We sell laser welding cells to sheet-metal shops that have run out of welders, and we need our own six-axis welding robot arm for them. We'll build 300 a year. It stands on the floor, carries 10 kg at the tool flange with the welding head counted in, and reaches 1,450 mm from its first axis to the wrist centre. Customers put fixtures all round it, so there can't be a dead sector. The three big axes should do at least 180°/s and the wrist axes 300°/s. We need the tool back within ±0.1 mm. Complete with its mounting to the floor it must stay under 250 kg, because that's what the usual shop hoist lifts.

The welding head comes with it: a wobble head that weaves the beam over at least 4 mm across the seam, plus camera, monitor, lamp, side gas and a filler wire guide. With the head on, the wrist has to tilt at least 80° each way. Operators must be able to change the protective window without opening the rest of the optics. The laser is 1070 nm and its fibre ends in a water-cooled QBH plug. Wire is 0.8 to 1.6 mm. The tool flange is ISO 9409-1-40-4-M6, so customers can fit other tools. Expect fume, spatter and grinding dust; the arm should be IP65. Controller, servo stages (200 V, with 24 V for brakes), laser, chiller and wire feeder stand in their own cabinets and aren't part of this job.

We have turning, milling, sheet metal and welding in house. Foundries, forges, moulders, extruders, grinders, platers and a board maker are all within a day's drive, and we buy drives, optics and standard parts from the usual suppliers.

---

## What 10 kg at 1,450 mm asks of the joints

The reach splits into 100 mm from J1 to the shoulder, 650 mm of lower arm and 700 mm of forearm. The flange lies 88 mm past the wrist centre and the head's centreline 164 mm past the flange, so I put the 10 kg 252 mm from the wrist centre.

Link masses are estimates: lower arm 22 kg, elbow 17, forearm 9, wrist 3. Stretched out level:

- J2: (22×0.33 + 17×0.65 + 9×1.10 + 3×1.35 + 10×1.60) × 9.81 = 473 N m
- J3: (9×0.45 + 3×0.70 + 10×0.95) × 9.81 = 154 N m
- J4 and J5: 10 × 9.81 × 0.252 = 25 N m
- J1 carries no weight, but turns about 63 kg m². Its 1,200 N m peak gives 19 rad/s², or full speed in 0.23 s, with the motor's own inertia left out.

| Axis | Holding load, N m | Rated / peak, N m | Ratio | Speed | Motor speed |
|---|---|---|---|---|---|
| J1 | 0 | 410 / 1,200 | 108 | 250°/s | 4,500 rpm |
| J2 | 473 | 600 / 1,500 | 121 | 250°/s | 5,040 rpm |
| J3 | 154 | 225 / 660 | 117 | 215°/s | 4,190 rpm |
| J4 | 25 | 35 / 98 | 80 | 365°/s | 4,870 rpm |
| J5 | 25 | 34 / 74 | 80 | 380°/s | 5,070 rpm |
| J6 | 10 kg up to 112 mm off axis | 11 / 33 | 50 | 700°/s | 5,830 rpm |

The motors are 1.5 kW, 2 kW, 750 W, 200 W, 200 W and 100 W servos, each with a brake and an absolute encoder. At J4 the forearm tilts its bearing by about 127 N m at rest; the crossed rollers take 580.

## Choices that shape the arm

| Question | Taken | Rejected, and why |
|---|---|---|
| J1 stop | Dog that swings 35° each way | Fixed block: the half-angles of the striker and of a block as wide as the dog's nose, 6.3° + 4.1°, end the travel 10° early, at about ±170° |
| Shoulder weight | Motor alone | Spring balancer: more pivots and mass for torque that J2 already has |
| Reducers | Cycloidal on J1–J3, strain wave on J4–J6 | Planetary: 3 arcmin of play is 1.3 mm at full reach |
| Motor wiring | Inside, through the joints; only the leads of J1's and J2's motors end outside, on the turret | Outside: servo and encoder leads would hang in the spatter |
| Fibre, hoses, head cables | Outside in one conduit | Inside: the clamps hold a 31 mm conduit, and J4's cable tube has a 23 mm bore |
| Beam path | Folded, fibre upright | Fibre lying sideways: its plug would end 362 mm from the nozzle axis; folded, the blocks end at 112 mm |
| Floor mounting | Plate anchored straight to the floor | Legs under the plate: the hoist's limit would leave them 29 kg, and in the drawn pose the nozzle is already 740 mm above the floor |

J1, J3 and J4 have hollow reducers, with the motor beside the axis and a spur stage between. J2's motor lies on its axis. J5's motor sits 200 mm back in the fork and drives by a 1:1 toothed belt, which keeps its mass off the wrist.

The lower arm stands on one side of the turret, so with the cable housing off it lifts off as one piece and its output screws are reached through its outer opening. At its waist, about 117 × 110 mm with 7 mm walls, the whole of J2's peak torque would give about 1,500,000 / 80,000 = 19 N/mm². Castability and stiffness set that wall.

Four M16 anchors, which come with the arm, hold the plate to the floor. Twice J2's peak torque, tipping the plate over its front edge, would pull each of the far two by 3,000 × 0.285 / (2 × (0.285² + 0.135²)) = 4,300 N, which such an anchor takes in sound concrete.

## A head that weaves and sees

Light leaves the fibre, passes a 75 mm collimating lens, turns at a fold mirror and again at a dichroic mirror, and is focused by a 250 mm lens 8.5 mm below the nozzle. The camera looks straight down through the dichroic.

The galvanometer turns the dichroic about a shaft in the plane of the fold, so the spot moves across the seam: 250 × tan(2 × 0.42° × cos 45°) = 2.6 mm each way. Wire and side gas come in from opposite sides, both aimed at the weld pool.

The focus collar's thread has a 1 mm pitch. One turn shifts the focus by (250/75)² = 11 mm, and a keyed slide keeps the fibre from turning. The protective window sits in a drawer held by two M3 screws. Purge gas enters under it and leaves by the nozzle.

## Materials and processes at 300 a year

Sand casting suits large hollow shapes at this volume, where a steel die would see too few parts. It asks for draft, 3 mm of stock on machined faces, and cores that can be supported. The castings that J2 carries are aluminium because it has only about 125 N m in hand.

| Pieces | Material | Process |
|---|---|---|
| Base, reducer seat | Ductile iron | Sand cast, machined |
| Turret, lower arm, elbow, forearm tube, fork, wrist, cable housing, cast covers | A356, T6 | Sand cast, machined |
| J4 housing and hub, J6 motor plate, arm cover, wrist cap, J5 cable tube, pulleys | 6061-T6 | Turned, then milled or drilled |
| J1, J3 and J4 cable tubes, trunnion, tool flange | C45 | Turned; the tubes' seal tracks hardened and ground |
| Stand plate, connector plate, cable shelf, J5 motor plate | S235 | Laser cut |
| Striker; stop dog | S355 | Milled; laser cut and reamed |
| Hatches, gland plate, zero plate, mirror cover, monitor bracket | 5052-H32 | Laser cut; the bracket bent once |
| Head blocks and plate, window drawer, guide block, gas clamp | 6061-T6 | Milled, anodised |
| Flange adapter, mirror holder, tubes, rings, camera sleeve, focus collar and fibre socket of the head, tip holder | 6061-T6 | Turned, anodised |
| Guide bar and link | 6061-T6 | Laser cut |
| Fibre slide | Brass | Turned |
| Nozzle, gas nozzle, wire tip | Copper | Turned |
| Gaskets | NBR | Cut from sheet |
| Battery board | FR4 | Etched and placed |

Motors, reducers, spur gears with ground teeth, belt, bearings, seals, optics, camera, monitor and lamp are bought.

## Keeping grease in and dust out

Cover gaskets are 1 mm sheet squeezed to 0.8 mm. Fixed faces in the gear chambers have O-rings, and lip seals run on the cable tubes of J1, J3 and J4, the J2 input gear and the shoulder. J1 to J4 each have a fill and a vent plug.

The base breathes through an 8 mm vent. Left open, it would let dust into the wiring space, so an M12 membrane plug closes it. The foot would leak too if it stood on its plate metal to metal: it stands on a bead of sealant, which must be cut when the base is lifted off. The other bare joints round the wiring, such as those of the reducer seat, cable housing and forearm, go together on the same flange sealant as J6's motor plate.

## Wires that twist, hoses that loop

Through J1 to J4 the fine wires lie loose in a braid, tied at mid-travel. J4 is the hardest case: 270° over 425 mm is 635°/m, against 900°/m taken for the stiffest wire. At J5 they coil one and a half turns round a tube and only bend. The outer conduit has loops behind the base and over the elbow, and a bow beside the wrist.

## Building and servicing it

1. Fit J1's reducer and striker to the turret, lower it onto the base, bolt the base to its plate on a bead of sealant, and screw in the vent plug.
2. Add J1's motor and J2's drive, then the lower arm.
3. Build the elbow on a bench with J3 and J4, and screw it to the arm.
4. Build fork and wrist. J5's reducer case is screwed down last, where its bearings have settled it. Tension the belt, then join the forearm to the elbow.
5. Thread and tie the harness through the open hatches, then close them.
6. Mount the head and lay the conduit.
7. At the customer's, shim the plate level and anchor it to the floor.

The battery board comes out with the connector plate. Its slack leads let the cell be changed.

## Check against the brief

| Target | Verdict |
|---|---|
| 10 kg, head included | Met at rest on estimated masses; the head is about 7 kg. In motion, each axis's effective torque over a welding cycle has still to be worked out against its rating |
| 1,450 mm reach | Met: 100 + 650 + 700 |
| No dead sector | Met by J1: ±180°, stop at 181.2°; missed for the fibre until its loop in the conduit is lengthened; conduit to be tested at both ends |
| 180 and 300°/s | Met: slowest are 215 and 365°/s |
| ±0.1 mm | To be tested |
| Under 250 kg | Met on the estimate of 221 kg: arm 174, head 7, plate 34, wiring and hoses 5, floor anchors 1; weigh the first one |
| 4 mm weave | Met: 5.2 mm |
| 80° tilt each way | Missed until the fibre's loop is lengthened: J5 gives −90° and +110°, but only with the tight loop; the longer loop must still be checked against the fork, and conduit life tested |
| Window change | Met: drawer, two screws |
| Camera, monitor, lamp, side gas, wire guide, QBH, 1070 nm, wire, tool flange | Met, except for thin wire: the tip's 2 mm bore passes 1.6 mm wire but leaves 0.8 mm wire 1.2 mm of play, so tips bored to each wire size must be added |
| IP65 | To be tested: a membrane plug closes the base's vent, and sealant its foot and the other bare joints; J6's reducer, alone of the six, isn't specified as sealed yet, and must be |

Trade-offs I accept:

- 10 kg on top of the 7 kg head would ask 17 × 9.81 × 0.252 = 42 N m of J4 and J5, over their ratings, and nearly all of J2's, so the head must count toward the payload.
- Near the ends of travel the conduit bends tightly, which will shorten its life. I accept that for the hoses but not for the laser's fibre, which can burn its way out and burn or blind someone if it breaks under power. That need is missed: at its plug the fibre turns on a radius of only about 70 mm. Before release its loops, there and in the conduit, must be lengthened until it keeps its maker's least bending radius in every pose. Their course, and the room that they take round the arm, have still to be worked out, and the model has the shorter loops. Against a break, the fibre is bought with monitoring wires inside its armour. They are wired into the laser's interlock, so that a fibre burning its way out cuts the laser. With the head on, the controller also holds J6 to ±90°.
- A full-speed overrun of J1 crushes a stop pad, which must then be renewed. What else it breaks stays open: ½ × 63 × 4.36² = 600 J, spent over the 5° that crush the pad, is about 70 kN between striker and dog. Dog, pivot and striker must be calculated for that before release, and strengthened if they don't hold.
- The wrist axes have no hard stops and rely on the controller's limits.
- Motor and reducer registers over 100 mm are circular-milled, and each must be gauged.

design.py (build123d, millimetres) builds the pieces and their assembly, and ends with product, the parts list, where each made piece names the folder of its shop programs. Its other words: bodies: what moves as one, the first standing still; joins: how the copies of a body hold; joints: a tree, each at 0 in the pose drawn; stops: copies that meet at the end of a range; couples: gears, screws, belts and cables; followers: pushed along until they touch; order: each copy with the way it comes from, and how far; show: about six seconds of the product at work; stands: false if it is held, hung or bolted down; mounted: what a wall, door or bench holds; pushed: stays until it is moved on; yearly: how many are made in a year; spec: the ratings, loads, sizes and flows of such a product; drives: what moves each axis; tools: tool points with their payload; harnesses: wires and cables with their ends, holds and runs, cut to length; tolerances: datums, sizes and fits that matter, by piece. Part 1 of 6:

FILE: design.py
"""Six-axis laser welding robot: an arm of 10 kg payload and 1450 mm reach, with a wobble head, camera, monitor, lamp, side gas and wire guide."""

import math
from bisect import bisect
from dataclasses import dataclass
from functools import cache
from itertools import accumulate

from build123d import *


# ---------------------------------------------------------------- axes and pose
STAND = (470, 460, 20)
SHOULDER_Y, SHOULDER_Z, ARM, FOREARM, HAND = -100, 430, 650, 700, 88
POSE = {"J1": 0, "J2": -57, "J3": 128, "J4": 0, "J5": 19, "J6": 4}  # from the arm standing straight up
TRAVEL = {"J1": (-180, 180), "J2": (-105, 145), "J3": (-153, 160), "J4": (-270, 270), "J5": (-145, 145), "J6": (-360, 360)}
# The controller's monitored limits while the welding head and its bundle are fitted: the fibre's loop keeps clear of the fork, and the bundle needs no turn round the wrist
HEAD_TRAVEL = {"J5": (-90, 110), "J6": (-90, 90)}
J3_STOPS = (TRAVEL["J3"][0] - 1, TRAVEL["J3"][1] + 1)
FLANGE_ON_HEAD = (17, 164, 294)  # from the nozzle's tip

HERE, FLIP = Location(), Rot(180, 0, 0)
SIDE, FRONT = Location(Plane.YZ), Location(Plane.XZ)  # stations run along +x, and along -y
LEFT, RIGHT = Rot(0, -90, 0), Rot(0, 90, 0)
BASE = Pos(0, 0, STAND[2])
TURRET = BASE * Rot(0, 0, POSE["J1"])
LOWER = TURRET * Pos(0, SHOULDER_Y, SHOULDER_Z) * Rot(POSE["J2"], 0, 0)
ELBOW = LOWER * Pos(0, 0, ARM) * Rot(POSE["J3"], 0, 0)
FORE = ELBOW * Rot(0, 0, POSE["J4"])
WRIST = FORE * Pos(0, 0, FOREARM) * Rot(POSE["J5"], 0, 0)
FLANGE = WRIST * Pos(0, 0, HAND) * Rot(0, 0, POSE["J6"])
HEAD = FLANGE * Rot(-90, 0, 0) * Pos(*(-v for v in FLANGE_ON_HEAD))

# ---------------------------------------------------------------- castings
STOCK, FIT, SPIGOT_FIT = 3, 0.02, 0.12  # left for machining; taken off a pilot's diameter in a bored seat, and in a milled one
SEAT_PLAY = 0.08  # added to the seat of a reducer's dowelled output; the seats that set a gear mesh are H7 at their nominal size
DRAFT = 1.2
GASKET, GASKET_GAP = 1, 0.8  # squeezed 20%
RADIAL_GLAND, FACE_GLAND, GLAND_WIDTH = 1.6, 1.5, 2.7  # O-rings of 2 mm cord, squeezed 20 and 25%
ANCHOR_X, ANCHOR_Y, FOOT, BASE_TOP, BASE_BORE = 170, 150, 20, 150, 240
SKIRT = [(20, 164, 94), (27, 162.5, 79), (36, 160.5, 61), (48, 158, 42), (64, 155.5, 24), (85, 153.5, 11), (110, 152, 4), (132, 151, 1.5), (153, 150, 0)]  # height, radius, reach of the feet
BOX_BACK, BOX_TOP, BOX_MID, BOX_MOUTH = 235, 178, 90, (300, 118, 12)
BOX_PLAN = [(112, 60), (132, 168), (186, 204), (186, 260)]
CONNECTOR_PLATE, BOARD, CELL_HOLDER = (344, 156, 4), (96, 72, 1.6), (0, 22)
SEAT_TOP, SEAT_FLOOR = 163, 112
DECK, DECK_SEAM, DECK_TOP, DECK_R = 200, 220, 254, 166
STRIKER, STRIKER_Y, STRIKER_Z = (36, 28, 36), -128, 183  # its width at face and root, and its depth; the flanks point at the axis, so that they swing the dog back without wedging it
STRIKER_FOOT, STRIKER_STEP, STRIKER_TOP = (94, 24), DECK - 0.4, DECK + 16  # only the foot seats
DOG_Y, DOG_Z, DOG_T, DOG_REACH, DOG_ROOT, DOG_NOSE, DOG_SWING = 210, 176, 20, 70, 16, 10, 35  # it meets a pad with J1 at 181.2 degrees each way, and 5 more crush the pad
DOG_PIVOT, PIVOT_SHOULDER, PIVOT_SINK = 16, 25, 4.1
STOP_PAD, STOP_HORN, STOP_ALONG = (14, 44), (36, 48), 40  # thickness and length
DRUM_R, DRUM_X, COWL_R = 135, -75, 108
COWL = [(-78, 225), (-78, 580), (-48, 580), (28, 452), (52, 378), (64, 318), (64, 225)]
DUCT, DUCT_Z, DUCT_X = (94, 42), 281, -190
J1_MOTOR_AT, J2_MOTOR_X = (112, 66, 280), -15
TURRET_HATCH, TURRET_WINDOW, TIE_RIB_Y = (116, 110), (92, 86), -29  # a hand reaches the harness through it
REAR_PAD, REAR_PAD_AT, REAR_PAD_TILT, SHOULDER_PAD_SEAT = (60, 60, 25), (-174, 85, 280), 7.5, DUCT[0] / 2 - 2  # the lower arm lies flat on the rear pad half a degree past its travel, and has 10 to crush it
J2_DATUM_BORE, J5_DATUM_BORE = 46, 16  # bored with the seat on one side, and probed for the seat on the other
SHELF_Z = 278
HOUSING_X, HOUSING_LID_X, HOUSING_R, HOUSING_SPIGOT = -266, -296, 76, 120
ZERO_PLATE = (14, 48, 2)
HUB_R, HUB_X, HUB_FACE, HUB_MOUTH = 110, -78, -263, 140
TOP_HUB_R, TOP_HUB_X, TOP_HUB_FACE, ARM_COVER_D = 99, -95, -264, 128
ARM_WALL = 7
ARM_ROWS = [(-114, -263, -143, 114), (8, -263, -143, 113), (100, -258, -134, 94), (200, -247, -125, 72), (300, -244, -126, 61), (400, -249, -132, 55),
            (490, -258, -140, 55), (570, -266, -146, 64), (642, -268, -148, 77), (728, -268, -148, 78)]  # along, outer side, inner side, half depth
ARM_HATCH = Pos(-252, 0, 145) * Rot(0, 6.5, 0) * LEFT
ARM_BOSSES = [(-20, 500, -263), (-24, 235, -249)]  # y, z, face
ELBOW_X, ELBOW_LID_X, ELBOW_LID_Z, ELBOW_MOUTH, ELBOW_BORE, RING_R = -92, 108, -48, 128, 160, 91
ELBOW_ROWS = [(-95, -97, 97, 97), (-72, -110, 97, 98), (-45, -124, 96, 100), (10, -140, 92, 102), (62, -146, 77, 101), (111, -145, 49, 97)]  # along, back, front, half height
SNOUT_ROWS = [(0, -84, 104, 92), (50, -89, 103, 96), (95, -91, 96, 94), (131, -91, 91, 91)]
J3_MOTOR_X, J4_MOTOR_Z, J4_FLOOR, J4_SEAT, J4_PORT_Z, PORT_D = -47, 82, 93, 119, 105, 16
LUG_X, LUG_END, LUG_Z, LUG_HALF, ELBOW_PAD = -111, -126, 114, 15, (28, 22, 12)
TUBE_ROOT, NECK, NECK_R = 148, 330, 54
FORK_HALF, FORK_R, FORK_START, FORK_GAP, CROTCH, SIDE_COVER = 60, 54, 410, 43, 585, 16
FORK_HATCH, FORK_HATCH_Z = (74, 92), 470
J5_MOTOR_X, J5_MOTOR_Z, J5_SEAT, BELT_COVER = 57, 500, 50, 27
WRIST_HALF, WRIST_R, WRIST_END, J6_PLATE, TRUNNION_BORE = 41, 40, 44, 8, 48
TRUNNION_FLANGE, J5_TUBE, J5_TUBE_SEAT, J5_TUBE_X, J5_TUBE_END, J5_COIL_X = 5.5, 26, 43, -31, -70, -64
PULLEY_TEETH, BELT_PITCH, PULLEY_X, PULLEY_W, PULLEY_FLANGE = 24, 5, 69, 11.5, 1.5  # HTD 5M
PULLEY_R = PULLEY_TEETH * BELT_PITCH / math.tau - 0.57
J1_TUBE, J3_TUBE, J4_TUBE, J1_FACE_RING, J3_FACE_RING, J4_FACE_RING, GLAND_T, GLAND_THREAD = 60, 35, 28, 76, 48, 40, 8, 32
POST, LONG_POST, POST_FLATS, SADDLE, SADDLE_FLOOR = 25, 65, 10, (24, 20, 14), 3  # the harness's tie saddles and their posts
# With the arm straight up, a pin goes through both holes of J1 and of J5, and a key into both notches of each other axis
ZERO_ANGLE, ZERO_PIN = {"J1": 112.5, "J2": 45, "J3": -60, "J4": 95.6, "J5": -90, "J6": 90}, {"J1": (8, 140), "J5": (4, 38)}  # the pins' diameter and radius

# ---------------------------------------------------------------- welding head, from the nozzle's tip
HEAD_HALF, WINDOW_Z, BODY_Z, BODY_TOP, BODY_RIGHT, BEAM_Z, FIBRE_X, BEAM_D = 32, 187, 233, 345, 38, 298, 78, 30
MIRROR_Z, COLLIMATOR_Z, CAP_Z, SOCKET_Z, HEAD_RIGHT, PLUG_TOP, FOCUS_THREAD = 266, 330, 412, 427, 112, 582, 33
NOZZLE, DRAWER, HEAD_PLATE, LENS_D, LENS_T, RING_T = 24, 12, 12, 32, 5, 6
DRAWER_HALF, DRAWER_RING, WINDOW_FLOOR, WINDOW_T, WINDOW_RING, WINDOW_SEAL = 22, 35, BODY_Z - 8, 3, 4.8, 24
DRAWER_LAND, SLIDING_GLAND, RAMP, RAMP_ANGLE = 36.4, 1.7, 4, 15  # the drawer's O-rings are stretched 4% so that they cling, and ramps squeeze them 15% as it goes in
BEAM_SEAL, FILTER_D, FILTER_T, FILTER_THREAD, FILTER_RING, APERTURE = 34, 25, 2, 27, 4, 8
GALVO_D, GALVO_NOSE, GALVO_LENGTH, GALVO_REACH, GALVO_FLANGE, DICHROIC = 22, 6, 42, 32, (23, 39, 2), (19, 26, 2)
MIRROR_T, MIRROR_SEAL, SLIDE_D, SLIDE_THREAD, COLLAR_WEB, LENS_TUBE, SLEEVE_D = 3, 41, 24, 22, (46, 54), 78, 32
FOCAL = {"Focus": 250, "Collimating": 75, "Camera": 140}
FOCUS_Z = BODY_Z + RING_T + LENS_T / 2 - FOCAL["Focus"]  # the weld pool
CAMERA_Z = BODY_TOP - RING_T - LENS_T / 2 + FOCAL["Camera"] - 0.5 - 17.5  # through the filters, visible light focuses 0.5 short; a C-mount's sensor lies 17.5 behind its flange
WATER = [(FIBRE_X - 19, 374), (FIBRE_X + 19, 374)]
BODY_WATER, PLUG_WATER, PLUG_JACKET, PURGE_Z = (25, 255), (96, 120), 16, 208
MONITOR_SIZE, MONITOR_YAW, MONITOR_Z, BRACKET_T, BRACKET_H, BRACKET_CORNER, BRACKET_LEG = (272, 168, 28), 8, 324, 5, 100, -68, 185
BRACKET = Pos(-HEAD_HALF, BRACKET_CORNER, MONITOR_Z) * Rot(0, 0, -MONITOR_YAW) * FRONT
MONITOR = HEAD * BRACKET * Pos(-65, 0, 0) * Rot(0, 0, -2.5)
GUIDE_BACK, GUIDE_T, THIN_NUT, GUIDE_PINS = 25, 8, 3, [(91, 192), (49, 68), (68, 36)]
WIRE_TIP, GAS = (Pos(x, 0, z) * Rot(0, math.degrees(math.atan2(-x, FOCUS_Z - z)), 0) for x, z in (GUIDE_PINS[2], (-88, 62)))  # both aim at the weld pool
JOINTED_ARM = [(-62, -23, 243), (-195, -12, 204), (-197, 10, 204), (-160, -16, 114)]
GOOSENECK = [(-202, -32, MONITOR_Z), (-262, -40, 306), (-300, -70, 255), (-309, -108, 195), (-290, -165, 132), (-254, -205, 90)]
LAMP_END, LAMP_FOOT = (-204, -222, 40), 15.5

# ---------------------------------------------------------------- bought drives
PITCH = {3: 0.5, 4: 0.7, 5: 0.8, 6: 1, 8: 1.25, 10: 1.5, 12: 1.75, 16: 2}
CLEARANCE = {3: 3.4, 4: 4.5, 5: 5.5, 6: 6.6, 8: 9, 10: 11, 12: 13.5, 16: 18}
SCREW_HEAD = {3: 5.5, 4: 7, 5: 8.5, 6: 10, 8: 13, 10: 16, 12: 18, 16: 24}
COUNTERBORE = {3: 6.5, 4: 8, 5: 10, 6: 11, 8: 14, 10: 18, 12: 20, 16: 36}
HEX_KEY = {3: 2.5, 4: 3, 5: 4, 6: 5, 8: 6, 10: 8, 12: 10, 16: 14}


@dataclass(frozen=True)
class Motor:
    """An AC servo with brake and encoder. Its flange lies on z = 0 and its shaft points to +z."""
    side: float
    body: float
    length: float
    cap: float
    spigot: float
    circle: float
    screw: int
    flange: float
    shaft: float
    shoulder: float
    reach: float
    key: float
    end_screw: int


LARGE_2KW = Motor(130, 240, 280, 84, 110, 145, 8, 12, 22, 15, 55, 6, 8)
LARGE_1KW5 = Motor(130, 168, 200, 84, 110, 145, 8, 12, 22, 30, 58, 6, 8)
MEDIUM = Motor(80, 115, 145, 66, 70, 90, 5, 8, 16, 8, 30, 5, 6)
SMALL = Motor(60, 76, 100, 50, 50, 70, 4, 6, 11, 7, 25, 4, 4)
TINY = Motor(40, 76, 96, 36, 30, 46, 3, 5, 8, 8, 22, 3, 3)


@dataclass(frozen=True)
class Reducer:
    """A reducer with its own output bearing. The back of its flange lies on z = 0 and its output faces +z."""
    flange_d: float
    flange: float
    body_d: float
    body: float
    output_d: float
    output: float
    spigot_d: float
    spigot: float
    hollow: float
    input_d: float
    input_end: float
    bearings: int
    ratio: float

    @property
    def generator_end(self):
        return 0.55 * self.output + 1


# Outside diameters and ratios are those of stock sizes; widths and screw circles are approximate
R1 = Reducer(250, 32, 206, 66, 170, 72, 206, 6, 71, 110, -10, 2, 36.75)
R2 = Reducer(183, 25, 150, 60, 132, 66, 150, 6, 0, 36, -45, 2, 121)
R3 = Reducer(181, 20, 148, 53, 124, 59, 148, 6, 43, 72, -10, 2, 36.57)
R4 = Reducer(142, 15, 122, 19, 115, 48, 76, 6, 36, 48, -14, 1, 50)
R5 = Reducer(90, 6, 72, 18, 60, 25, 70, 12, 0, 12, -25, 1, 80)
R6 = Reducer(79, 10, 62, 21, 50, 24, 56, 2, 0, 18, 0, 1, 50)
J2_GEAR_END, J5_INPUT_BEARING, J5_INPUT_STATIONS, J6_MOTOR_RING = 28, (21, 5), (-R5.spigot, 16), 33


@dataclass(frozen=True)
class Stage:
    """A spur stage between a motor and a hollow reducer."""
    module: float
    wheel: int
    pinion: int

    @property
    def centres(self):
        return self.module * (self.wheel + self.pinion) / 2


G1, G3, G4 = Stage(2, 97, 33), Stage(1, 96, 30), Stage(1, 56, 35)
BACKLASH, PINION_DRAW, PINION_PRESS = 0.06, 0.5, 0.012  # a pinion's hub stands past its shaft's end, and its bore is tight

J1_BEARING = math.degrees(math.atan2(J1_MOTOR_AT[1], J1_MOTOR_AT[0]))
AT_R1 = TURRET * Pos(0, 0, DECK) * Rot(0, 0, J1_BEARING) * FLIP
AT_R2 = TURRET * Pos(DRUM_X, SHOULDER_Y, SHOULDER_Z) * LEFT
AT_R3 = ELBOW * Pos(ELBOW_X, 0, 0) * LEFT * Rot(0, 0, 180)
AT_R4 = ELBOW * Pos(0, 0, J4_SEAT) * Rot(0, 0, 90)
AT_R5 = FORE * Pos(J5_SEAT + R5.flange, 0, FOREARM) * LEFT
AT_R6 = WRIST * Pos(0, 0, WRIST_END + J6_PLATE)
OUT_R1 = BASE * Pos(0, 0, DECK) * FLIP
OUT_R2 = LOWER * Pos(DRUM_X, 0, 0) * LEFT
OUT_R3 = LOWER * Pos(ELBOW_X, 0, ARM) * LEFT
OUT_R4 = FORE * Pos(0, 0, J4_SEAT)
OUT_R5 = WRIST * Pos(J5_SEAT + R5.flange, 0, 0) * LEFT
OUT_R6 = AT_R6 * Rot(0, 0, POSE["J6"])
AT_M1 = TURRET * Pos(*J1_MOTOR_AT) * FLIP
AT_M2 = TURRET * Pos(J2_MOTOR_X, SHOULDER_Y, SHOULDER_Z) * LEFT * Rot(0, 0, -90)
AT_M3 = ELBOW * Pos(J3_MOTOR_X, 0, -G3.centres) * LEFT * Rot(0, 0, 90)
AT_M4 = ELBOW * Pos(0, G4.centres, J4_MOTOR_Z) * Rot(0, 0, 90)
AT_M5 = FORE * Pos(J5_MOTOR_X, 0, J5_MOTOR_Z) * SIDE
AT_M6 = WRIST * Pos(0, 0, WRIST_END)


def meshed(motor, reducer, stage):
    """The place of a motor's rotor at which a gap of its pinion faces the wheel."""
    wheel = (motor.inverse() * reducer).position
    return motor * Rot(0, 0, math.degrees(math.atan2(wheel.Y, wheel.X)) + 180 / stage.pinion)


ROTOR_1, ROTOR_3, ROTOR_4 = meshed(AT_M1, AT_R1, G1), meshed(AT_M3, AT_R3, G3), meshed(AT_M4, AT_R4, G4)
ROTOR_2 = AT_M2 * Rot(0, 0, 90)
BELT = FORE * Pos(PULLEY_X + PULLEY_FLANGE, 0, J5_MOTOR_Z) * SIDE
PULLEYS = [BELT * Pos(0, 0, PULLEY_W) * FLIP, FORE * Pos(PULLEY_X, 0, FOREARM) * SIDE]  # their flanges guide opposite edges of the belt
PANEL = BASE * Pos(0, BOX_BACK + GASKET_GAP, BOX_MID) * FRONT
AT_BOARD = PANEL * Pos(0, 0, 10)
GLAND_PLATE = TURRET * Pos(-16, 62 + GASKET_GAP, 315) * FRONT
AT_ZERO_PLATE = TURRET * Pos(HOUSING_X - 13, SHOULDER_Y - HOUSING_R - 1, SHOULDER_Z + 2) * FRONT
LID = ELBOW * Pos(ELBOW_LID_X + GASKET_GAP, 0, ELBOW_LID_Z) * SIDE
ARM_COVER = LOWER * Pos(TOP_HUB_FACE - GASKET_GAP, 0, ARM) * LEFT
AT_HATCH, CABLE_COVER = LOWER * ARM_HATCH * Pos(0, 0, GASKET_GAP), TURRET * Pos(-GASKET_GAP, 0, 0)
DOG = BASE * Pos(0, DOG_Y, DOG_Z)
DOG_TAPER = math.degrees(math.asin((DOG_ROOT - DOG_NOSE) / DOG_REACH))
STOP_PADS = [DOG * Rot(0, 0, way * (DOG_SWING - DOG_TAPER)) * Pos(way * (DOG_ROOT + STOP_PAD[0] / 2), -STOP_ALONG) * Rot(0, 0, 90 - way * 90) for way in (-1, 1)]  # x points from the dog's flank to the horn
GLANDS = [GLAND_PLATE * Pos(22, 10, -GLAND_T) * FLIP, TURRET * Pos(62, -66, 296) * RIGHT]  # for the leads of the two large motors
MIRROR = HEAD * Pos(FIBRE_X, 0, BEAM_Z) * FRONT * Rot(0, 0, 45) * FLIP  # the fold mirror's face lies in y = 0, through the crossing of the bores
# The galvanometer's shaft lies in the plane of wire and gas, so the spot swings across the seam: 2.6 for 0.42 degrees
GALVO = HEAD * Pos(0, 0, BEAM_Z) * Rot(0, -135, 0) * Pos(0, 0, GALVO_REACH)
AT_SOCKET, AT_LENS_TUBE = HEAD * Pos(FIBRE_X, 0, SOCKET_Z), HEAD * Pos(0, 0, BODY_TOP)
SLEEVE_SCREWS = [AT_LENS_TUBE * Pos(0, 0, LENS_TUBE - 8) * Rot(0, 0, angle) * RIGHT for angle in (90, 180)]
SOCKET_SCREW, AT_FILTERS = HEAD * Pos(FIBRE_X, 0, SOCKET_Z - 6) * FRONT, AT_LENS_TUBE * Pos(0, 0, LENS_TUBE - 15)
FORK_MID = (FORK_START + FOREARM) / 2
SIDE_COVERS = [FORE * Pos(FORK_HALF + GASKET_GAP, 0, FORK_MID) * RIGHT, FORE * Pos(-FORK_HALF - GASKET_GAP, 0, FORK_MID) * LEFT]
TOP_HATCH = FORE * Pos(0, FORK_R - 2 + GASKET_GAP, FORK_HATCH_Z) * Rot(-90, 0, 0)
TRUNNION = FORE * Pos(-J5_SEAT, 0, FOREARM) * LEFT
AT_TUBE_5, WRIST_CAP = WRIST * Pos(J5_TUBE_X, 0, 0) * LEFT, WRIST * Pos(0, 0, -WRIST_END - GASKET_GAP) * FLIP
ZERO_PLUG = FORE * Pos(-J5_SEAT - 2, 0, FOREARM - ZERO_PIN["J5"][1]) * LEFT
CABLE_CLIP, LINER_CLIP = FORE * Pos(-J5_SEAT - 2, -33, 605) * LEFT, HEAD * Pos(110, 7, 224) * RIGHT
LINER_COUPLING = HEAD * Pos(168, -100, 470)
POSTS = [LOWER * Pos(-150, 0, 140) * LEFT, LOWER * Pos(ELBOW_X - R3.output - 18, 0, ARM - 46) * LEFT, ELBOW * Pos(J3_MOTOR_X, 0, 48) * RIGHT, FORE * Pos(34, 0, 405) * LEFT]
LONG_POSTS = [BASE * Pos(15, 96, SEAT_FLOOR) * FLIP * Rot(0, 0, 90), ELBOW * Pos(42, 0, J4_MOTOR_Z) * FLIP]
SADDLES = {"Base": ("base", LONG_POSTS[0] * Pos(0, 0, LONG_POST)), "Turret": ("turret", TURRET * Pos(-22, TIE_RIB_Y, 279) * Rot(-90, 0, 25)),  # the bundle lies along x of each
           "Shoulder": ("lower arm", POSTS[0] * Pos(0, 0, POST)), "Arm": ("lower arm", POSTS[1] * Pos(0, 0, POST)), "Elbow": ("elbow", LONG_POSTS[1] * Pos(0, 0, LONG_POST)),
           "Roll": ("elbow", POSTS[2] * Pos(0, 0, POST)), "Fork": ("forearm", POSTS[3] * Pos(0, 0, POST))}
SOCKETS = [PANEL * Pos(x, 0, -CONNECTOR_PLATE[2]) * FLIP for x in (-95, 95)]
ARM_CLAMP = LOWER * Pos(ARM_BOSSES[0][2], *ARM_BOSSES[0][:2]) * LEFT * Rot(0, 0, -5)
FOREARM_CLAMP, HEAD_CLAMP = FORE * Pos(-58, 0, NECK + 12) * LEFT * Rot(0, 0, 24), HEAD * Pos(-18, HEAD_HALF + HEAD_PLATE, 366) * Rot(-90, 0, 0)
GREASE_PLUGS = [*(TURRET * Pos(x, y, DECK_TOP - 3) for x, y in ((-34, 85), (84, -16))),  # one to fill and one to vent each of J1 to J4
                *(TURRET * Pos(-60, SHOULDER_Y, SHOULDER_Z) * Rot(angle, 0, 0) * Pos(0, 0, DRUM_R - 3) for angle in (-90, 0)),
                *(ELBOW * Pos(-72, 0, 0) * Rot(angle, 0, 0) * Pos(0, 0, 96) for angle in (-90, 90)),
                *(ELBOW * Pos(0, 0, J4_PORT_Z) * Rot(angle, 0, 0) * Pos(0, 0, 76) for angle in (-90, 90))]
PORT_CAPS = [plug * Pos(0, 0, 16) for plug in GREASE_PLUGS[6:]]  # in the elbow's wall, over the plugs of J4
COVER_PLUG = LID * Rot(0, 0, 78) * Pos(95, 0, 12) * RIGHT
VENT = BASE * FRONT * Pos(0, 120, 150.5)  # in the front of the base
ELBOW_BUFFERS = [ELBOW * Pos(LUG_X, way * LUG_HALF, LUG_Z) * Rot(-way * 90, 0, 0) for way in (1, -1)]  # each lies flat on the cast lug, and is only pressed
REAR_BUFFER = TURRET * Pos(*REAR_PAD_AT) * Rot(-REAR_PAD_TILT, -DRAFT, 0)
AIR_FITTINGS = [*(LID * Pos(x, y, 58) for x, y in ((-28, 30), (-39, 12))), *(ELBOW * Pos(80, 98, z) * Rot(-90, 0, 0) for z in (-32, -50))]
WATER_FITTINGS = [HEAD * Pos(x, y, z) * Rot(-math.copysign(90, y), 0, 0) for y in (1 - HEAD_HALF, HEAD_HALF) for x, z in WATER]
BODY_FITTINGS = [HEAD * Pos(BODY_RIGHT, *BODY_WATER) * RIGHT, HEAD * Pos(-HEAD_HALF, *BODY_WATER) * LEFT]
PLUG_FITTINGS = [AT_SOCKET * Pos(0, PLUG_JACKET, z) * Rot(-90, 0, 0) for z in PLUG_WATER]
PURGE_FITTING, GAS_FITTING = HEAD * Pos(0, HEAD_HALF, PURGE_Z) * Rot(-90, 0, 0), HEAD * GAS * Pos(0, 0, -22) * FLIP
HOSE_FITTINGS = [*AIR_FITTINGS, *WATER_FITTINGS, *BODY_FITTINGS, *PLUG_FITTINGS, PURGE_FITTING, GAS_FITTING]


# ---------------------------------------------------------------- screws
def circle(d, count, start=0.0):
    return [(d / 2 * math.cos(a), d / 2 * math.sin(a)) for a in (math.radians(start + 360 * k / count) for k in range(count))]


def grid(w, h, x=0.0, y=0.0):
    return sorted({(x + i * w / 2, y + j * h / 2) for i in (-1, 1) for j in (-1, 1)})


@dataclass(frozen=True)
class Screws:
    """A pattern of cap screws along z of a frame: their heads bear at head, the thread starts at face, a counterbore opens at sink."""
    body: str
    frame: Location
    size: int
    length: int
    head: float
    face: float
    points: list
    sink: float = None

    @property
    def way(self):
        return 1 if self.face > self.head else -1

    @property
    def thread_end(self):
        return self.head + self.way * (self.length + 2 * PITCH[self.size])


def motor_screws(body, frame, motor, length):
    return Screws(body, frame, motor.screw, length, -motor.flange, 0, circle(motor.circle, 4, 45))


WASHER, SEALING_WASHER = {3: (9, 0.8), 4: (12, 1), 6: (18, 1.6), 8: (24, 2)}, (8.7, 14, 1)  # ISO 7093; a bonded seal for M8
EARTH_WASHER, EARTH_BAR, AT_EARTH_BAR = 1, (10, 88, 8), PANEL * Pos(-134, 0)
EARTHS = [BASE * Pos(215, 228), BASE * Pos(-62, 204, 134) * Rot(-90, 0, 0), OUT_R2 * Pos(0, 0, R2.output + 16), HEAD * Pos(38, HEAD_HALF + HEAD_PLATE, 362) * Rot(-90, 0, 0),
          PANEL * Pos(138, -10, -CONNECTOR_PLATE[2]) * FLIP]
COVER_HOLES = [(x, y) for x in (-120, -40, 40, 120) for y in (-49.5, 49.5)] + grid(FOREARM - FORK_START + 70, 70)
HOUSING_HOLES = [(SHOULDER_Y + x, SHOULDER_Z + y) for x, y in circle(2 * HOUSING_R - 14, 7, 38)[:4]] + [(-106, 334), (-44, 264), (44, 264), (16, 358)]
SCREWS = {
    "Anchor screw": Screws("base", BASE, 16, 40, FOOT, 0, grid(2 * ANCHOR_X, 2 * ANCHOR_Y), 60),
    "Seat screw": Screws("base", BASE, 10, 30, SEAT_TOP, BASE_TOP, circle(274, 16, 11.25)),
    "Connector plate screw": Screws("base", PANEL, 5, 12, -CONNECTOR_PLATE[2], GASKET_GAP, grid(324, 138) + grid(108, 138)),
    "Power socket screw": Screws("base", SOCKETS[0], 4, 8, 4, 0, grid(32, 103)),
    "Signal socket screw": Screws("base", SOCKETS[1], 4, 8, 4, 0, grid(32, 103)),
    "Board screw": Screws("base", AT_BOARD, 3, 6, BOARD[2], 0, grid(BOARD[0] - 10, BOARD[1] - 10)),
    **{f"{name} earth stud": Screws(body, place, 5, 10, EARTH_WASHER, 0, [(0, 0)]) for name, body, place in zip(("Stand", "Base", "Arm", "Head", "Panel"), ("base", "base", "lower arm", "tool", "base"), EARTHS)},
    "Earth bar screw": Screws("base", AT_EARTH_BAR, 4, 12, EARTH_BAR[2], 0, grid(0, EARTH_BAR[1] - 10)),
    "Striker screw": Screws("turret", TURRET, 10, 25, DECK + 9, STRIKER_TOP, grid(70, 0, 0, STRIKER_Y - STRIKER_FOOT[1] / 2), STRIKER_STEP),
    **{f"{side} stop pad screw": Screws("base", place, 4, 16, 9, 0, [(0, 0)], DOG_T) for side, place in zip(("Left", "Right"), STOP_PADS)},
    **{f"{name} saddle screw": Screws(body, place, 6, 12, SADDLE_FLOOR, 0, [(0, 0)], SADDLE[2]) for name, (body, place) in SADDLES.items()},
    "J1 case screw": Screws("turret", AT_R1, 8, 40, R1.flange - 9, 0, circle(230, 16)[2:-1], R1.flange),
    "J1 output screw": Screws("base", OUT_R1, 12, 35, DECK - SEAT_FLOOR, R1.output, circle(140, 8)),
    "J1 gear screw, thread lock": Screws("J1 input", AT_R1, 6, 16, R1.input_end - 7, R1.input_end, circle(92, 6)),
    "J1 tube screw": Screws("base", BASE, 4, 12, SEAT_FLOOR - 4, SEAT_FLOOR, circle(74, 4)),
    "J1 motor screw": motor_screws("turret", AT_M1, LARGE_1KW5, 25),
    "J1 pinion screw, thread lock": Screws("J1 rotor", ROTOR_1, 8, 16, LARGE_1KW5.reach + PINION_DRAW + WASHER[8][1], LARGE_1KW5.reach, [(0, 0)]),
    "J2 case screw": Screws("turret", AT_R2, 8, 40, R2.flange, 0, circle(167, 16, 11.25)),
    "J2 output screw": Screws("lower arm", OUT_R2, 10, 30, R2.output + 16, R2.output, circle(108, 12, 15), R2.output + 21),
    "J2 motor screw": motor_screws("turret", AT_M2, LARGE_2KW, 25),
    "J2 gear draw bolt, thread lock": Screws("J2 rotor", AT_R2, 8, 50, J2_GEAR_END + SEALING_WASHER[2], R2.input_end + LARGE_2KW.reach - LARGE_2KW.shoulder, [(0, 0)]),
    "Gland plate screw": Screws("turret", GLAND_PLATE, 4, 16, -GLAND_T, GASKET_GAP, grid(TURRET_HATCH[0] - 12, TURRET_HATCH[1] - 12) + grid(0, TURRET_HATCH[1] - 12)),
    "Shelf screw": Screws("turret", TURRET, 6, 16, SHELF_Z + 6, SHELF_Z, [(104, -88), (132, -44)]),
    "Shoulder buffer screw": Screws("turret", TURRET * FRONT, 5, 12, SHOULDER_PAD_SEAT + 4, SHOULDER_PAD_SEAT, [(-158, DUCT_Z + 3)], SHOULDER_PAD_SEAT + 18),
    "Rear buffer screw": Screws("turret", REAR_BUFFER, 5, 12, 3, 0, grid(REAR_PAD[0] - 20, 0), REAR_PAD[2]),
    "Zero plate screw": Screws("turret", AT_ZERO_PLATE, 3, 8, ZERO_PLATE[2], 0, grid(0, ZERO_PLATE[1] - 12)),
    "Cable housing screw": Screws("turret", TURRET * SIDE, 5, 20, DUCT_X - 10, DUCT_X, grid(68, 16, 0, DUCT_Z), DUCT_X - 15),
    "Cable cover screw": Screws("turret", CABLE_COVER * SIDE, 4, 12, HOUSING_LID_X - 4, HOUSING_LID_X + GASKET_GAP, HOUSING_HOLES),
    "Arm hatch screw": Screws("lower arm", AT_HATCH, 4, 8, 2, -GASKET_GAP, [(-42, -27), (-42, 27), (42, -17), (42, 17)]),
    "Arm cover screw": Screws("lower arm", ARM_COVER, 4, 10, 3, -GASKET_GAP, circle(ARM_COVER_D - 12, 6, 30), 9),
    "J3 case screw": Screws("elbow", AT_R3, 6, 30, R3.flange, 0, circle(166, 12, 15)),
    "J3 output screw": Screws("lower arm", OUT_R3, 10, 30, R3.output + 16, R3.output, circle(82, 8, 22.5), R3.output + 21),
    "J3 gear screw, thread lock": Screws("J3 input", AT_R3, 4, 16, R3.input_end - 9, R3.input_end, circle(58, 6)),
    "J3 tube screw": Screws("lower arm", OUT_R3, 4, 12, R3.output + 20, R3.output + 16, circle(48, 4)),
    "J3 motor screw": motor_screws("elbow", AT_M3, MEDIUM, 16),
    "J3 pinion screw, thread lock": Screws("J3 rotor", ROTOR_3, 6, 16, MEDIUM.reach + PINION_DRAW + WASHER[6][1], MEDIUM.reach, [(0, 0)]),
    "Elbow cover screw": Screws("elbow", LID, 4, 20, 12, -GASKET_GAP, circle(182, 6)),
    **{f"{side} elbow buffer screw": Screws("elbow", place, 5, 12, 3, 0, [(0, 0)], ELBOW_PAD[2]) for side, place in zip(("Rear", "Front"), ELBOW_BUFFERS)},
    "J4 housing screw": Screws("elbow", ELBOW, 4, 12, ELBOW_MOUTH + 4, ELBOW_MOUTH, circle(171, 16), ELBOW_MOUTH + 9),
    "J4 case screw": Screws("elbow", AT_R4, 5, 25, R4.flange, 0, circle(132, 12, 15)),
    "J4 output screw": Screws("forearm", OUT_R4, 5, 16, R4.output + 8, R4.output, circle(100, 16)),
    "J4 gear screw, thread lock": Screws("J4 input", AT_R4, 3, 12, R4.input_end - 7, R4.input_end, circle(42, 4, 45)),
    "J4 tube screw": Screws("forearm", OUT_R4, 3, 8, R4.output + 11, R4.output + 8, circle(51, 3)),
    "J4 motor screw": motor_screws("elbow", AT_M4, SMALL, 12),
    "J4 pinion screw, thread lock": Screws("J4 rotor", ROTOR_4, 4, 12, SMALL.reach + PINION_DRAW + WASHER[4][1], SMALL.reach, [(0, 0)]),
    "Forearm screw": Screws("forearm", FORE, 5, 16, TUBE_ROOT + 6.5, TUBE_ROOT, circle(167, 16, 11.25), TUBE_ROOT + 16),
    "Neck screw": Screws("forearm", FORE, 6, 25, NECK - 13, NECK, circle(76, 8, 22.5)),
    "J5 case screw": Screws("forearm", AT_R5, 3, 12, 0, R5.flange, circle(82, 12, 15)),
    "J5 output screw": Screws("wrist", OUT_R5, 4, 12, R5.output + 6, R5.output, circle(34, 8), R5.output + 13),
    "J5 motor screw": motor_screws("forearm", AT_M5, SMALL, 10),
    "J5 plate screw": Screws("forearm", AT_M5, 4, 12, 4, 0, grid(56, 92)),
    "Trunnion screw": Screws("forearm", TRUNNION, 3, 8, 2.5, 0, circle(56, 6, 30), TRUNNION_FLANGE),
    "Cable clip screw": Screws("forearm", CABLE_CLIP, 3, 8, 1.5, 0, [(0, 9)]),
    "Belt cover screw": Screws("forearm", SIDE_COVERS[0], 4, 12, 5, -GASKET_GAP, COVER_HOLES),
    "Wire cover screw": Screws("forearm", SIDE_COVERS[1], 4, 12, 5, -GASKET_GAP, COVER_HOLES),
    "Fork hatch screw": Screws("forearm", TOP_HATCH, 4, 10, 2, -GASKET_GAP, grid(FORK_HATCH[0] - 14, FORK_HATCH[1] - 14)),
    "J6 case screw": Screws("wrist", AT_R6, 4, 25, R6.flange, -J6_PLATE, circle(70, 8, 22.5)),
    "J6 motor screw, thread sealant": motor_screws("wrist", AT_M6, TINY, 10),
    "J6 generator screw, thread lock": Screws("J6 rotor", AT_R6, 3, 10, R6.generator_end + WASHER[3][1], TINY.reach - J6_PLATE, [(0, 0)]),
    "Wrist cap screw": Screws("wrist", WRIST_CAP, 3, 10, 3, -GASKET_GAP, grid(28, 66)),
    "Tool flange screw": Screws("tool", FLANGE, 4, 12, -7, -12, [p for k, p in enumerate(circle(38, 12, 15)) if k in (2, 3, 5, 6, 8, 9)], 0),
    "Adapter screw": Screws("tool", FLANGE, 6, 20, 11, 0, circle(40, 4, 45)),  # ISO 9409-1-40-4-M6
    "Head plate screw": Screws("tool", FLANGE, 5, 16, FLANGE_ON_HEAD[1] - HEAD_HALF - 6, FLANGE_ON_HEAD[1] - HEAD_HALF - HEAD_PLATE, circle(62, 4, 45), FLANGE_ON_HEAD[1] - HEAD_HALF),
    "Head body screw": Screws("tool", HEAD * FRONT, 5, 20, -HEAD_HALF - HEAD_PLATE, -HEAD_HALF, grid(48, 92, 0, 291)),
    "Mirror block screw": Screws("tool", HEAD * SIDE, 4, 80, HEAD_RIGHT - 4.5, BODY_RIGHT, grid(40, 52, 0, BEAM_Z), HEAD_RIGHT),
    "Mirror cover screw": Screws("tool", HEAD * FRONT, 3, 8, HEAD_HALF + 3, HEAD_HALF, grid(38, 38, FIBRE_X, BEAM_Z)),
    "Galvanometer screw": Screws("tool", GALVO, 4, 8, GALVO_FLANGE[2], 0, grid(0, 30)),
    "Mirror holder screw": Screws("tool", MIRROR, 3, 10, HEAD_HALF + 4, HEAD_HALF, circle(56, 3, 57)),
    "Slide key screw": Screws("tool", AT_SOCKET * FRONT, 4, 20, SLIDE_D / 2 + 18, 28, [(0, 9)]),
    "Collimator screw": Screws("tool", HEAD, 4, 25, COLLIMATOR_Z + 18, COLLIMATOR_Z, grid(56, 53, FIBRE_X), CAP_Z),
    "Collimator cap screw": Screws("tool", HEAD, 4, 16, CAP_Z + 9, CAP_Z, grid(57, 30, FIBRE_X), SOCKET_Z),
    "Driver box screw": Screws("tool", HEAD * SIDE, 4, 12, BODY_RIGHT, BODY_RIGHT + 6, grid(0, 16, -15, 364)),
    "Window block screw": Screws("tool", HEAD, 4, 25, BODY_Z - 18, BODY_Z, grid(52, 30), WINDOW_Z),
    "Drawer screw": Screws("tool", HEAD * FRONT, 3, 10, HEAD_HALF + 5, HEAD_HALF, grid(52, 0, 0, BODY_Z - DRAWER / 2)),
    "Monitor bracket screw": Screws("tool", HEAD * SIDE, 4, 12, -HEAD_HALF - BRACKET_T, -HEAD_HALF, grid(24, 38, 0, 316)),
    "Monitor screw": Screws("tool", MONITOR, 4, 12, -BRACKET_T, 0, grid(75, 75)),  # VESA 75
    "Lamp screw": Screws("tool", HEAD * BRACKET, 3, 20, -BRACKET_T - LAMP_FOOT, -BRACKET_T, grid(0, 24, -170)),
    "Guide block screw": Screws("tool", HEAD, 4, 30, MIRROR_Z - 23, MIRROR_Z, grid(0, 12, 102), 180),
    "Guide bar screw": Screws("tool", HEAD * FRONT, 6, 20, -GUIDE_BACK - GUIDE_T, -GUIDE_BACK, GUIDE_PINS[:1]),
    "Guide link screw": Screws("tool", HEAD * FRONT, 6, 16, GUIDE_T - GUIDE_BACK, -GUIDE_BACK, GUIDE_PINS[1:2]),
    "Liner clip screw": Screws("tool", LINER_CLIP, 3, 8, 1.5, 0, [(0, 9)]),
}
MIRROR_JACKS = circle(56, 3, 33)


@dataclass(frozen=True)
class Dowels:
    """One pin that clocks a piloted joint, or two that locate a flat one. They stand half on each side of face, pressed into the piece that lies toward way.
    diamond: its free half is a larger head, relieved toward the pilot, so that it only clocks."""
    body: str
    piece: str
    frame: Location
    d: int
    length: int
    face: float
    way: int
    points: list
    diamond: bool = False


DIAMOND_STEP = 2
DOWELS = {
    "Stand dowel": Dowels("base", "Stand plate", BASE, 10, 20, 0, -1, circle(492, 2, math.degrees(math.atan2(ANCHOR_Y, ANCHOR_X)))),
    "Seat dowel": Dowels("base", "Base", BASE, 10, 20, BASE_TOP, -1, circle(274, 1, 45)),
    "J1 output dowel": Dowels("base", "Reducer seat", OUT_R1, 10, 20, R1.output, 1, circle(140, 1, 22.5), diamond=True),
    "Cable housing dowel": Dowels("turret", "Turret", TURRET * SIDE, 5, 12, DUCT_X, 1, grid(80, 0, 0, DUCT_Z)),
    "J2 output dowel": Dowels("lower arm", "Lower arm", OUT_R2, 8, 16, R2.output, 1, circle(108, 1), diamond=True),
    "J3 output dowel": Dowels("lower arm", "Lower arm", OUT_R3, 8, 16, R3.output, 1, circle(82, 1), diamond=True),
    "J4 output dowel": Dowels("forearm", "J4 hub", OUT_R4, 5, 12, R4.output, 1, circle(100, 1, 11.25), diamond=True),
    "Forearm dowel": Dowels("forearm", "J4 hub", FORE, 5, 12, TUBE_ROOT, -1, circle(156, 1)),
    "Neck dowel": Dowels("forearm", "Fork", FORE, 5, 12, NECK, 1, circle(76, 1, 90)),
    "Adapter dowel": Dowels("tool", "Flange adapter", FLANGE, 5, 12, SCREWS["Head plate screw"].face, -1, circle(62, 2, 90)),
    "Head dowel": Dowels("tool", "Head body", HEAD * FRONT, 5, 12, -HEAD_HALF, 1, grid(0, 92, 0, 291)),
    "Mirror holder dowel": Dowels("tool", "Mirror block", MIRROR, 3, 8, HEAD_HALF, -1, circle(56, 1, 105)),
    "Mirror block dowel": Dowels("tool", "Head body", HEAD * SIDE, 5, 12, BODY_RIGHT, -1, grid(52, 0, 0, BEAM_Z)),
    "Guide block dowel": Dowels("tool", "Guide block", HEAD, 3, 8, MIRROR_Z, -1, grid(0, 26, 102)),
    "Collimator cap dowel": Dowels("tool", "Collimator block", HEAD, 5, 12, CAP_Z, -1, grid(0, 48, FIBRE_X)),
}


# ---------------------------------------------------------------- sketches
def oblong(w, h, r=0.0, x=0.0, y=0.0, angle=0.0):
    with BuildSketch() as sketch:
        with Locations((x, y)):
            if 2 * r >= min(w, h):
                SlotOverall(max(w, h), min(w, h), rotation=angle + 90 * (h > w))
            elif r:
                RectangleRounded(w, h, r, rotation=angle)
            else:
                Rectangle(w, h, rotation=angle)
    return sketch.face()


def polygon(points, r=0.0):
    with BuildSketch() as sketch:
        with BuildLine():
            Polyline(*points, close=True)
        make_face()
        if r:
            fillet(sketch.vertices(), r)
    return sketch.face()


def belted(rounds):
    """The outline of a string round the circles (x, y, r), which are listed anticlockwise."""
    def on(c, angle):
        return c[0] + c[2] * math.cos(angle), c[1] + c[2] * math.sin(angle)

    pairs = list(zip(rounds, rounds[1:] + rounds[:1]))
    normals = [math.atan2(b[1] - a[1], b[0] - a[0]) - math.acos((a[2] - b[2]) / math.dist(a[:2], b[:2])) for a, b in pairs]
    with BuildSketch() as sketch:
        with BuildLine():
            for k, (a, b) in enumerate(pairs):
                ThreePointArc(on(a, normals[k - 1]), on(a, normals[k - 1] + (normals[k] - normals[k - 1]) % math.tau / 2), on(a, normals[k]))
                Line(on(a, normals[k]), on(b, normals[k]))
        make_face()
    return sketch.face()


def half_section(profile):
    """A closed outline of (radius, z); a third number rounds that corner, or chamfers it if it is negative."""
    with BuildSketch() as sketch:
        add(polygon([p[:2] for p in profile]))
        for r, z, size in (p for p in profile if len(p) == 3):
            corner = sketch.vertices().sort_by_distance((r, z, 0))[0]
            fillet(corner, size) if size > 0 else chamfer(corner, -size)
    return sketch.face()


def teeth(module, count):
    """An involute wheel of 20 degrees with a tooth on +x."""
    pitch, pressure = module * count / 2, math.radians(20)
    base, root, tip = pitch * math.cos(pressure), pitch - 1.25 * module, pitch + module

    def flank(r, tooth, side):
        roll = math.acos(min(base / r, 1))
        half = (math.pi * module / 2 - BACKLASH) / (2 * pitch) + math.tan(pressure) - pressure - math.tan(roll) + roll
        return r * math.cos(math.tau * tooth / count + side * half), r * math.sin(math.tau * tooth / count + side * half)

    edges, start = [], max(base, root)
    for k in range(count):
        for side in (-1, 1):
            edges.append(Edge.make_three_point_arc(*(flank(r, k, side) for r in (start, pitch, tip))))
            if start > root:
                edges.append(Edge.make_line(flank(root, k, side), flank(start, k, side)))
        edges += [Edge.make_line(flank(tip, k, -1), flank(tip, k, 1)), Edge.make_line(flank(root, k, 1), flank(root, k + 1, -1))]
    return Face(Wire(edges))


# ---------------------------------------------------------------- bodies
def slab(face, z0, z1, at=HERE, r0=0.0, r1=0.0, taper=0.0):
    """A sketch extruded from z0 to z1, with the edges at either end rounded."""
    with BuildPart() as part:
        extrude(face.moved(Pos(0, 0, z0)), abs(z1 - z0), dir=(0, 0, math.copysign(1, z1 - z0)), taper=taper)
        for z, r in ((z0, r0), (z1, r1)):
            if r:
                fillet(part.edges().filter_by_position(Axis.Z, z - 0.01, z + 0.01), r)
    return part.part.moved(at)


def spun(profile, at=HERE):
    with BuildPart() as part:
        revolve(half_section(profile).moved(FRONT), Axis.Z)
    return part.part.moved(at)


def parted(face, x0, x1, r=0.0):
    """A sketch across x, drawn with a pattern's draft from x = 0 to x0 and to x1, where its edges are rounded."""
    return slab(face, 0, x0, SIDE, r1=r, taper=DRAFT) + slab(face, 0, x1, SIDE, r1=r, taper=DRAFT)


def tapered(w, h, r, y, z, tip, root):
    """A bar along x that is w by h at its tip, and grows by the draft toward its root."""
    grown = abs(root - tip) * math.tan(math.radians(DRAFT))
    return slab(oblong(w + 2 * grown, h + 2 * grown, r + grown, y, z), root, tip, SIDE, taper=DRAFT)


def dished(outline, levels, at=HERE):
    """A cover's shape: its outline, drawn in by so much at each height."""
    with BuildPart() as part:
        loft([outline(inset).moved(Pos(0, 0, z)) for inset, z in levels], ruled=True)
    return part.part.moved(at)


def rod(d, z0, z1, at=HERE, d1=None):
    """A cylinder from z0 to z1, or a cone that ends with the diameter d1."""
    return spun([(0, z0), (d / 2, z0), ((d1 or d) / 2, z1), (0, z1)], at)


def strut(d, a, b, d1=None):
    return rod(d, 0, math.dist(a, b), Location(Plane(a, z_dir=Vector(b) - Vector(a))), d1)


def brick(x0, x1, y0, y1, z0, z1, r=0.0):
    with BuildPart() as part:
        with Locations(((x0 + x1) / 2, (y0 + y1) / 2, (z0 + z1) / 2)):
            Box(x1 - x0, y1 - y0, z1 - z0)
        if r:
            fillet(part.edges(), r)
    return part.part


def hexagon(flats, z0, z1, at=HERE):
    return slab(polygon(circle(flats / math.cos(math.pi / 6), 6)), z0, z1, at)


def link_section(z, x0, x1, half, power, slope):
    """A link's outline across z, x0 to x1 wide and 2 x half deep; power 2 is an ellipse, 5 nearly square. Both halves lean in from y = 0 by the draft."""
    edges, wide = [], (x1 - x0) / 2
    lean = min(slope * half, 0.6 * wide)
    for way in (1, -1):
        turns = [k * math.pi / 400 for k in range(401)]
        rise = [math.sin(t) ** (2 / power) if 0 < k < 400 else 0 for k, t in enumerate(turns)]
        fine = [Vector(x0 + wide + (wide - lean * r) * math.copysign(abs(math.cos(t)) ** (2 / power), math.cos(t)), way * half * r, z) for t, r in zip(turns, rise)]
        run = [0, *accumulate((b - a).length for a, b in zip(fine, fine[1:]))]
        spots = [(bisect(run, s) - 1, s) for s in (run[-1] * k / 12 for k in range(1, 12))]
        points = [fine[0], *(fine[i] + (fine[i + 1] - fine[i]) * ((s - run[i]) / (run[i + 1] - run[i])) for i, s in spots), fine[-1]]
        ends = [Vector(-lean, end * way * half, 0).normalized() * (run[-1] / 12) for end in (1, -1)]
        edges.append(Edge.make_spline(points, ends, parameters=list(range(13)), scale=False))
    return Wire(edges)


def evenly(rows, count):
    """Rows at even steps, on curves that pass through the given ones and never overshoot them."""
    steps = [math.hypot(b[0] - a[0], max(abs(v - u) for u, v in zip(a[1:4], b[1:4]))) for a, b in zip(rows, rows[1:])]
    rates = [[(v - u) / h for u, v in zip(a, b)] for a, b, h in zip(rows, rows[1:], steps)]
    slopes = [rates[0], *([2 * p * q / (p + q) if p * q > 0 else 0 for p, q in zip(a, b)] for a, b in zip(rates, rates[1:])), rates[-1]]
    out = []
    for i in range(count):
        s, k = i * sum(steps) / (count - 1), 0
        while k < len(steps) - 1 and s > steps[k]:
            s, k = s - steps[k], k + 1
        t, h = s / steps[k], steps[k]
        out.append([(1 + 2 * t) * (1 - t) ** 2 * a + t * (1 - t) ** 2 * h * p + t * t * (3 - 2 * t) * b + t * t * (t - 1) * h * q for a, b, p, q in zip(rows[k], rows[k + 1], slopes[k], slopes[k + 1])])
    return out


def flowing(rows, power, wall=0.0, wheels=False, count=12, draft=0.0, at=HERE):
    """A smooth body along z through rows (z, x0, x1, half depth), or the room inside its wall. wheels: both ends close round a hub."""
    rows = [(z, x0 + wall, x1 - wall, half - wall, power) for z, x0, x1, half in rows]
    if wheels:
        def closing(row, way):
            z, x0, x1, half, _ = row
            for f in (0.12, 0.2, 0.3, 0.4, 0.5, 0.6, 0.7, 0.8, 0.87, 0.93, 0.97, 0.99, 1):
                out = math.sqrt(1 - f * f)
                inset = (x1 - x0) / 2 * (1 - (1 - out ** power) ** (1 / power))
                yield z + way * (wall + half * (1 - out)), x0 + inset, x1 - inset, half * f, power - (power - 3) * out ** 2
        rows = [*closing(rows[0], 1), *rows[1:-1], *list(closing(rows[-1], -1))[::-1]]
    return Solid.make_loft([link_section(*row, math.tan(math.radians(draft))).moved(at) for row in evenly(rows, count)])


# ---------------------------------------------------------------- features
def cut(*bodies):
    add(list(bodies), mode=Mode.SUBTRACT)


def turned(profile):
    revolve(half_section(profile).moved(FRONT), Axis.Z)


def plate(face, z0, z1, at=HERE):
    extrude(face.moved(at * Pos(0, 0, z0)), z1 - z0, dir=Plane(at).z_dir)

def bore(d, floor, mouth, at=HERE, inner=0.0, fine=False):
    """A round recess or faced seat, open toward mouth; what lies inside the diameter inner is left. fine: bored to H7."""
    cut(spun([(inner / 2, floor), (d / 2, floor), (d / 2, mouth), (inner / 2, mouth)], at))


def pocket(face, floor, mouth, at=HERE):
    cut(slab(face, floor, mouth, at))


def lead_in(d, mouth, way, at=HERE):
    """A chamfer of 0.5 at the mouth of a seat that opens toward way."""
    cut(rod(d - 1, mouth - way, mouth + way, at, d + 3))


def holes(d, mouth, end, points=((0, 0),), at=HERE, kind="drill", pitch=None):
    """Holes from mouth to end: drilled, flat-bottomed, reamed or tapped. A blind thread's core hole goes two pitches deeper, a blind pin hole's 1."""
    with Locations(*[at * Pos(x, y, (mouth + end) / 2) for x, y in points]):
        Cylinder(d / 2, abs(end - mouth), mode=Mode.SUBTRACT)
    if kind == "tap":
        pitch = pitch or PITCH[d]
        with Locations(*[at * Pos(x, y, end + math.copysign(pitch, end - mouth)) for x, y in points]):
            Cylinder((d - pitch) / 2, 2 * pitch, mode=Mode.SUBTRACT)
    if kind == "ream blind":
        with Locations(*[at * Pos(x, y, end) for x, y in points]):
            Cylinder(round(d - 0.2, 1) / 2, 2, mode=Mode.SUBTRACT)


def countersink(d, mouth, at=HERE):
    """The cone of a drill's point, 20 degrees flat, in a face that looks up."""
    cut(spun([(0, mouth - 0.18 * d), (d / 2, mouth), (0, mouth)], at))


def tapped(place, *names, through=None):
    """The threads for those screws in the piece that stands at place, blind or through a wall of that thickness."""
    for s in map(SCREWS.get, names):
        holes(s.size, s.face, s.face + s.way * through if through else s.thread_end, s.points, place.inverse() * s.frame, "tap through" if through else "tap")


def cleared(place, *names, from_face=False):
    """The clearance holes and counterbores for those screws in the piece that stands at place."""
    for s in map(SCREWS.get, names):
        at = place.inverse() * s.frame
        if s.sink is not None:
            holes(COUNTERBORE[s.size], s.sink, s.head, s.points, at, "flat")
        holes(CLEARANCE[s.size], *((s.face, s.head) if from_face else (s.head, s.face)), s.points, at, "through")


def seated(place, seat, d, size, depth, pitch=None, kind="tap"):
    """A spot face and a thread for a post, plug or fitting that stands at seat."""
    at = place.inverse() * seat
    holes(d, 7, 0, at=at, kind="flat")
    holes(size, 0, -depth, at=at, kind=kind, pitch=pitch)


def pinned(place, name, through=None):
    """The H7 holes that those dowels are pressed into, blind or through a wall of that thickness."""
    p = DOWELS[name]
    holes(p.d, p.face, p.face + p.way * (through or p.length / 2 + 0.5), p.points, place.inverse() * p.frame, "ream" if through else "ream blind")


def located(place, name, through=None):
    """The hole that slips over the first of those dowels, and a short slot for the second."""
    p = DOWELS[name]
    at, end, (x0, y0) = place.inverse() * p.frame, p.face - p.way * (through or p.length / 2 + 0.5), p.points[0]
    holes(p.d + FIT, p.face, end, p.points[:1], at, "ream" if through else "ream blind")
    for x, y in p.points[1:]:
        pocket(oblong(p.d + 1.5, p.d + 2 * FIT, p.d, x, y, math.degrees(math.atan2(y - y0, x - x0))), end, p.face, at)


def zero_notch(axis, r0, r1, floor, mouth, at=HERE):
    width = 6 if axis in ("J2", "J3") else 4
    pocket(oblong(r1 - r0, width, width / 2, (r0 + r1) / 2), floor, mouth, at * Rot(0, 0, ZERO_ANGLE[axis]))


def zero_hole(axis, mouth, end, at=HERE, kind="ream"):
    d, r = ZERO_PIN[axis]
    holes(d, mouth, end, circle(2 * r, 1, ZERO_ANGLE[axis]), at, kind)


def face_groove(d, floor, mouth, at=HERE):
    """For an O-ring of that bore."""
    bore(d + 2 * GLAND_WIDTH, floor, mouth, at, d)


def notch(x, y, outward, floor, top, at=HERE):
    """Room for an M4 head, open to a cover's rim."""
    pocket(oblong(18, 8.4, 4.2, 4.8), floor, top, at * Pos(x, y) * Rot(0, 0, outward))


def gasket(outline, window, screws):
    """It lies on the face that those screws go into, and is drawn as cut."""
    s = SCREWS[screws]
    faces = sorted((s.face, s.face - s.way * GASKET))
    with BuildPart() as sheet:
        plate(outline, *faces)
        pocket(window, *faces)
        cleared(s.frame, screws)
    return sheet.part


def keyway(motor, z0, z1):
    """DIN 6885, on +x."""
    cut(brick(0, motor.shaft / 2 + 0.4 * motor.key + 0.2, -motor.key / 2, motor.key / 2, z0, z1))


def toothed(module, count, z0, z1):
    cut(rod(module * (count + 4), z0, z1) - slab(teeth(module, count), z0, z1))
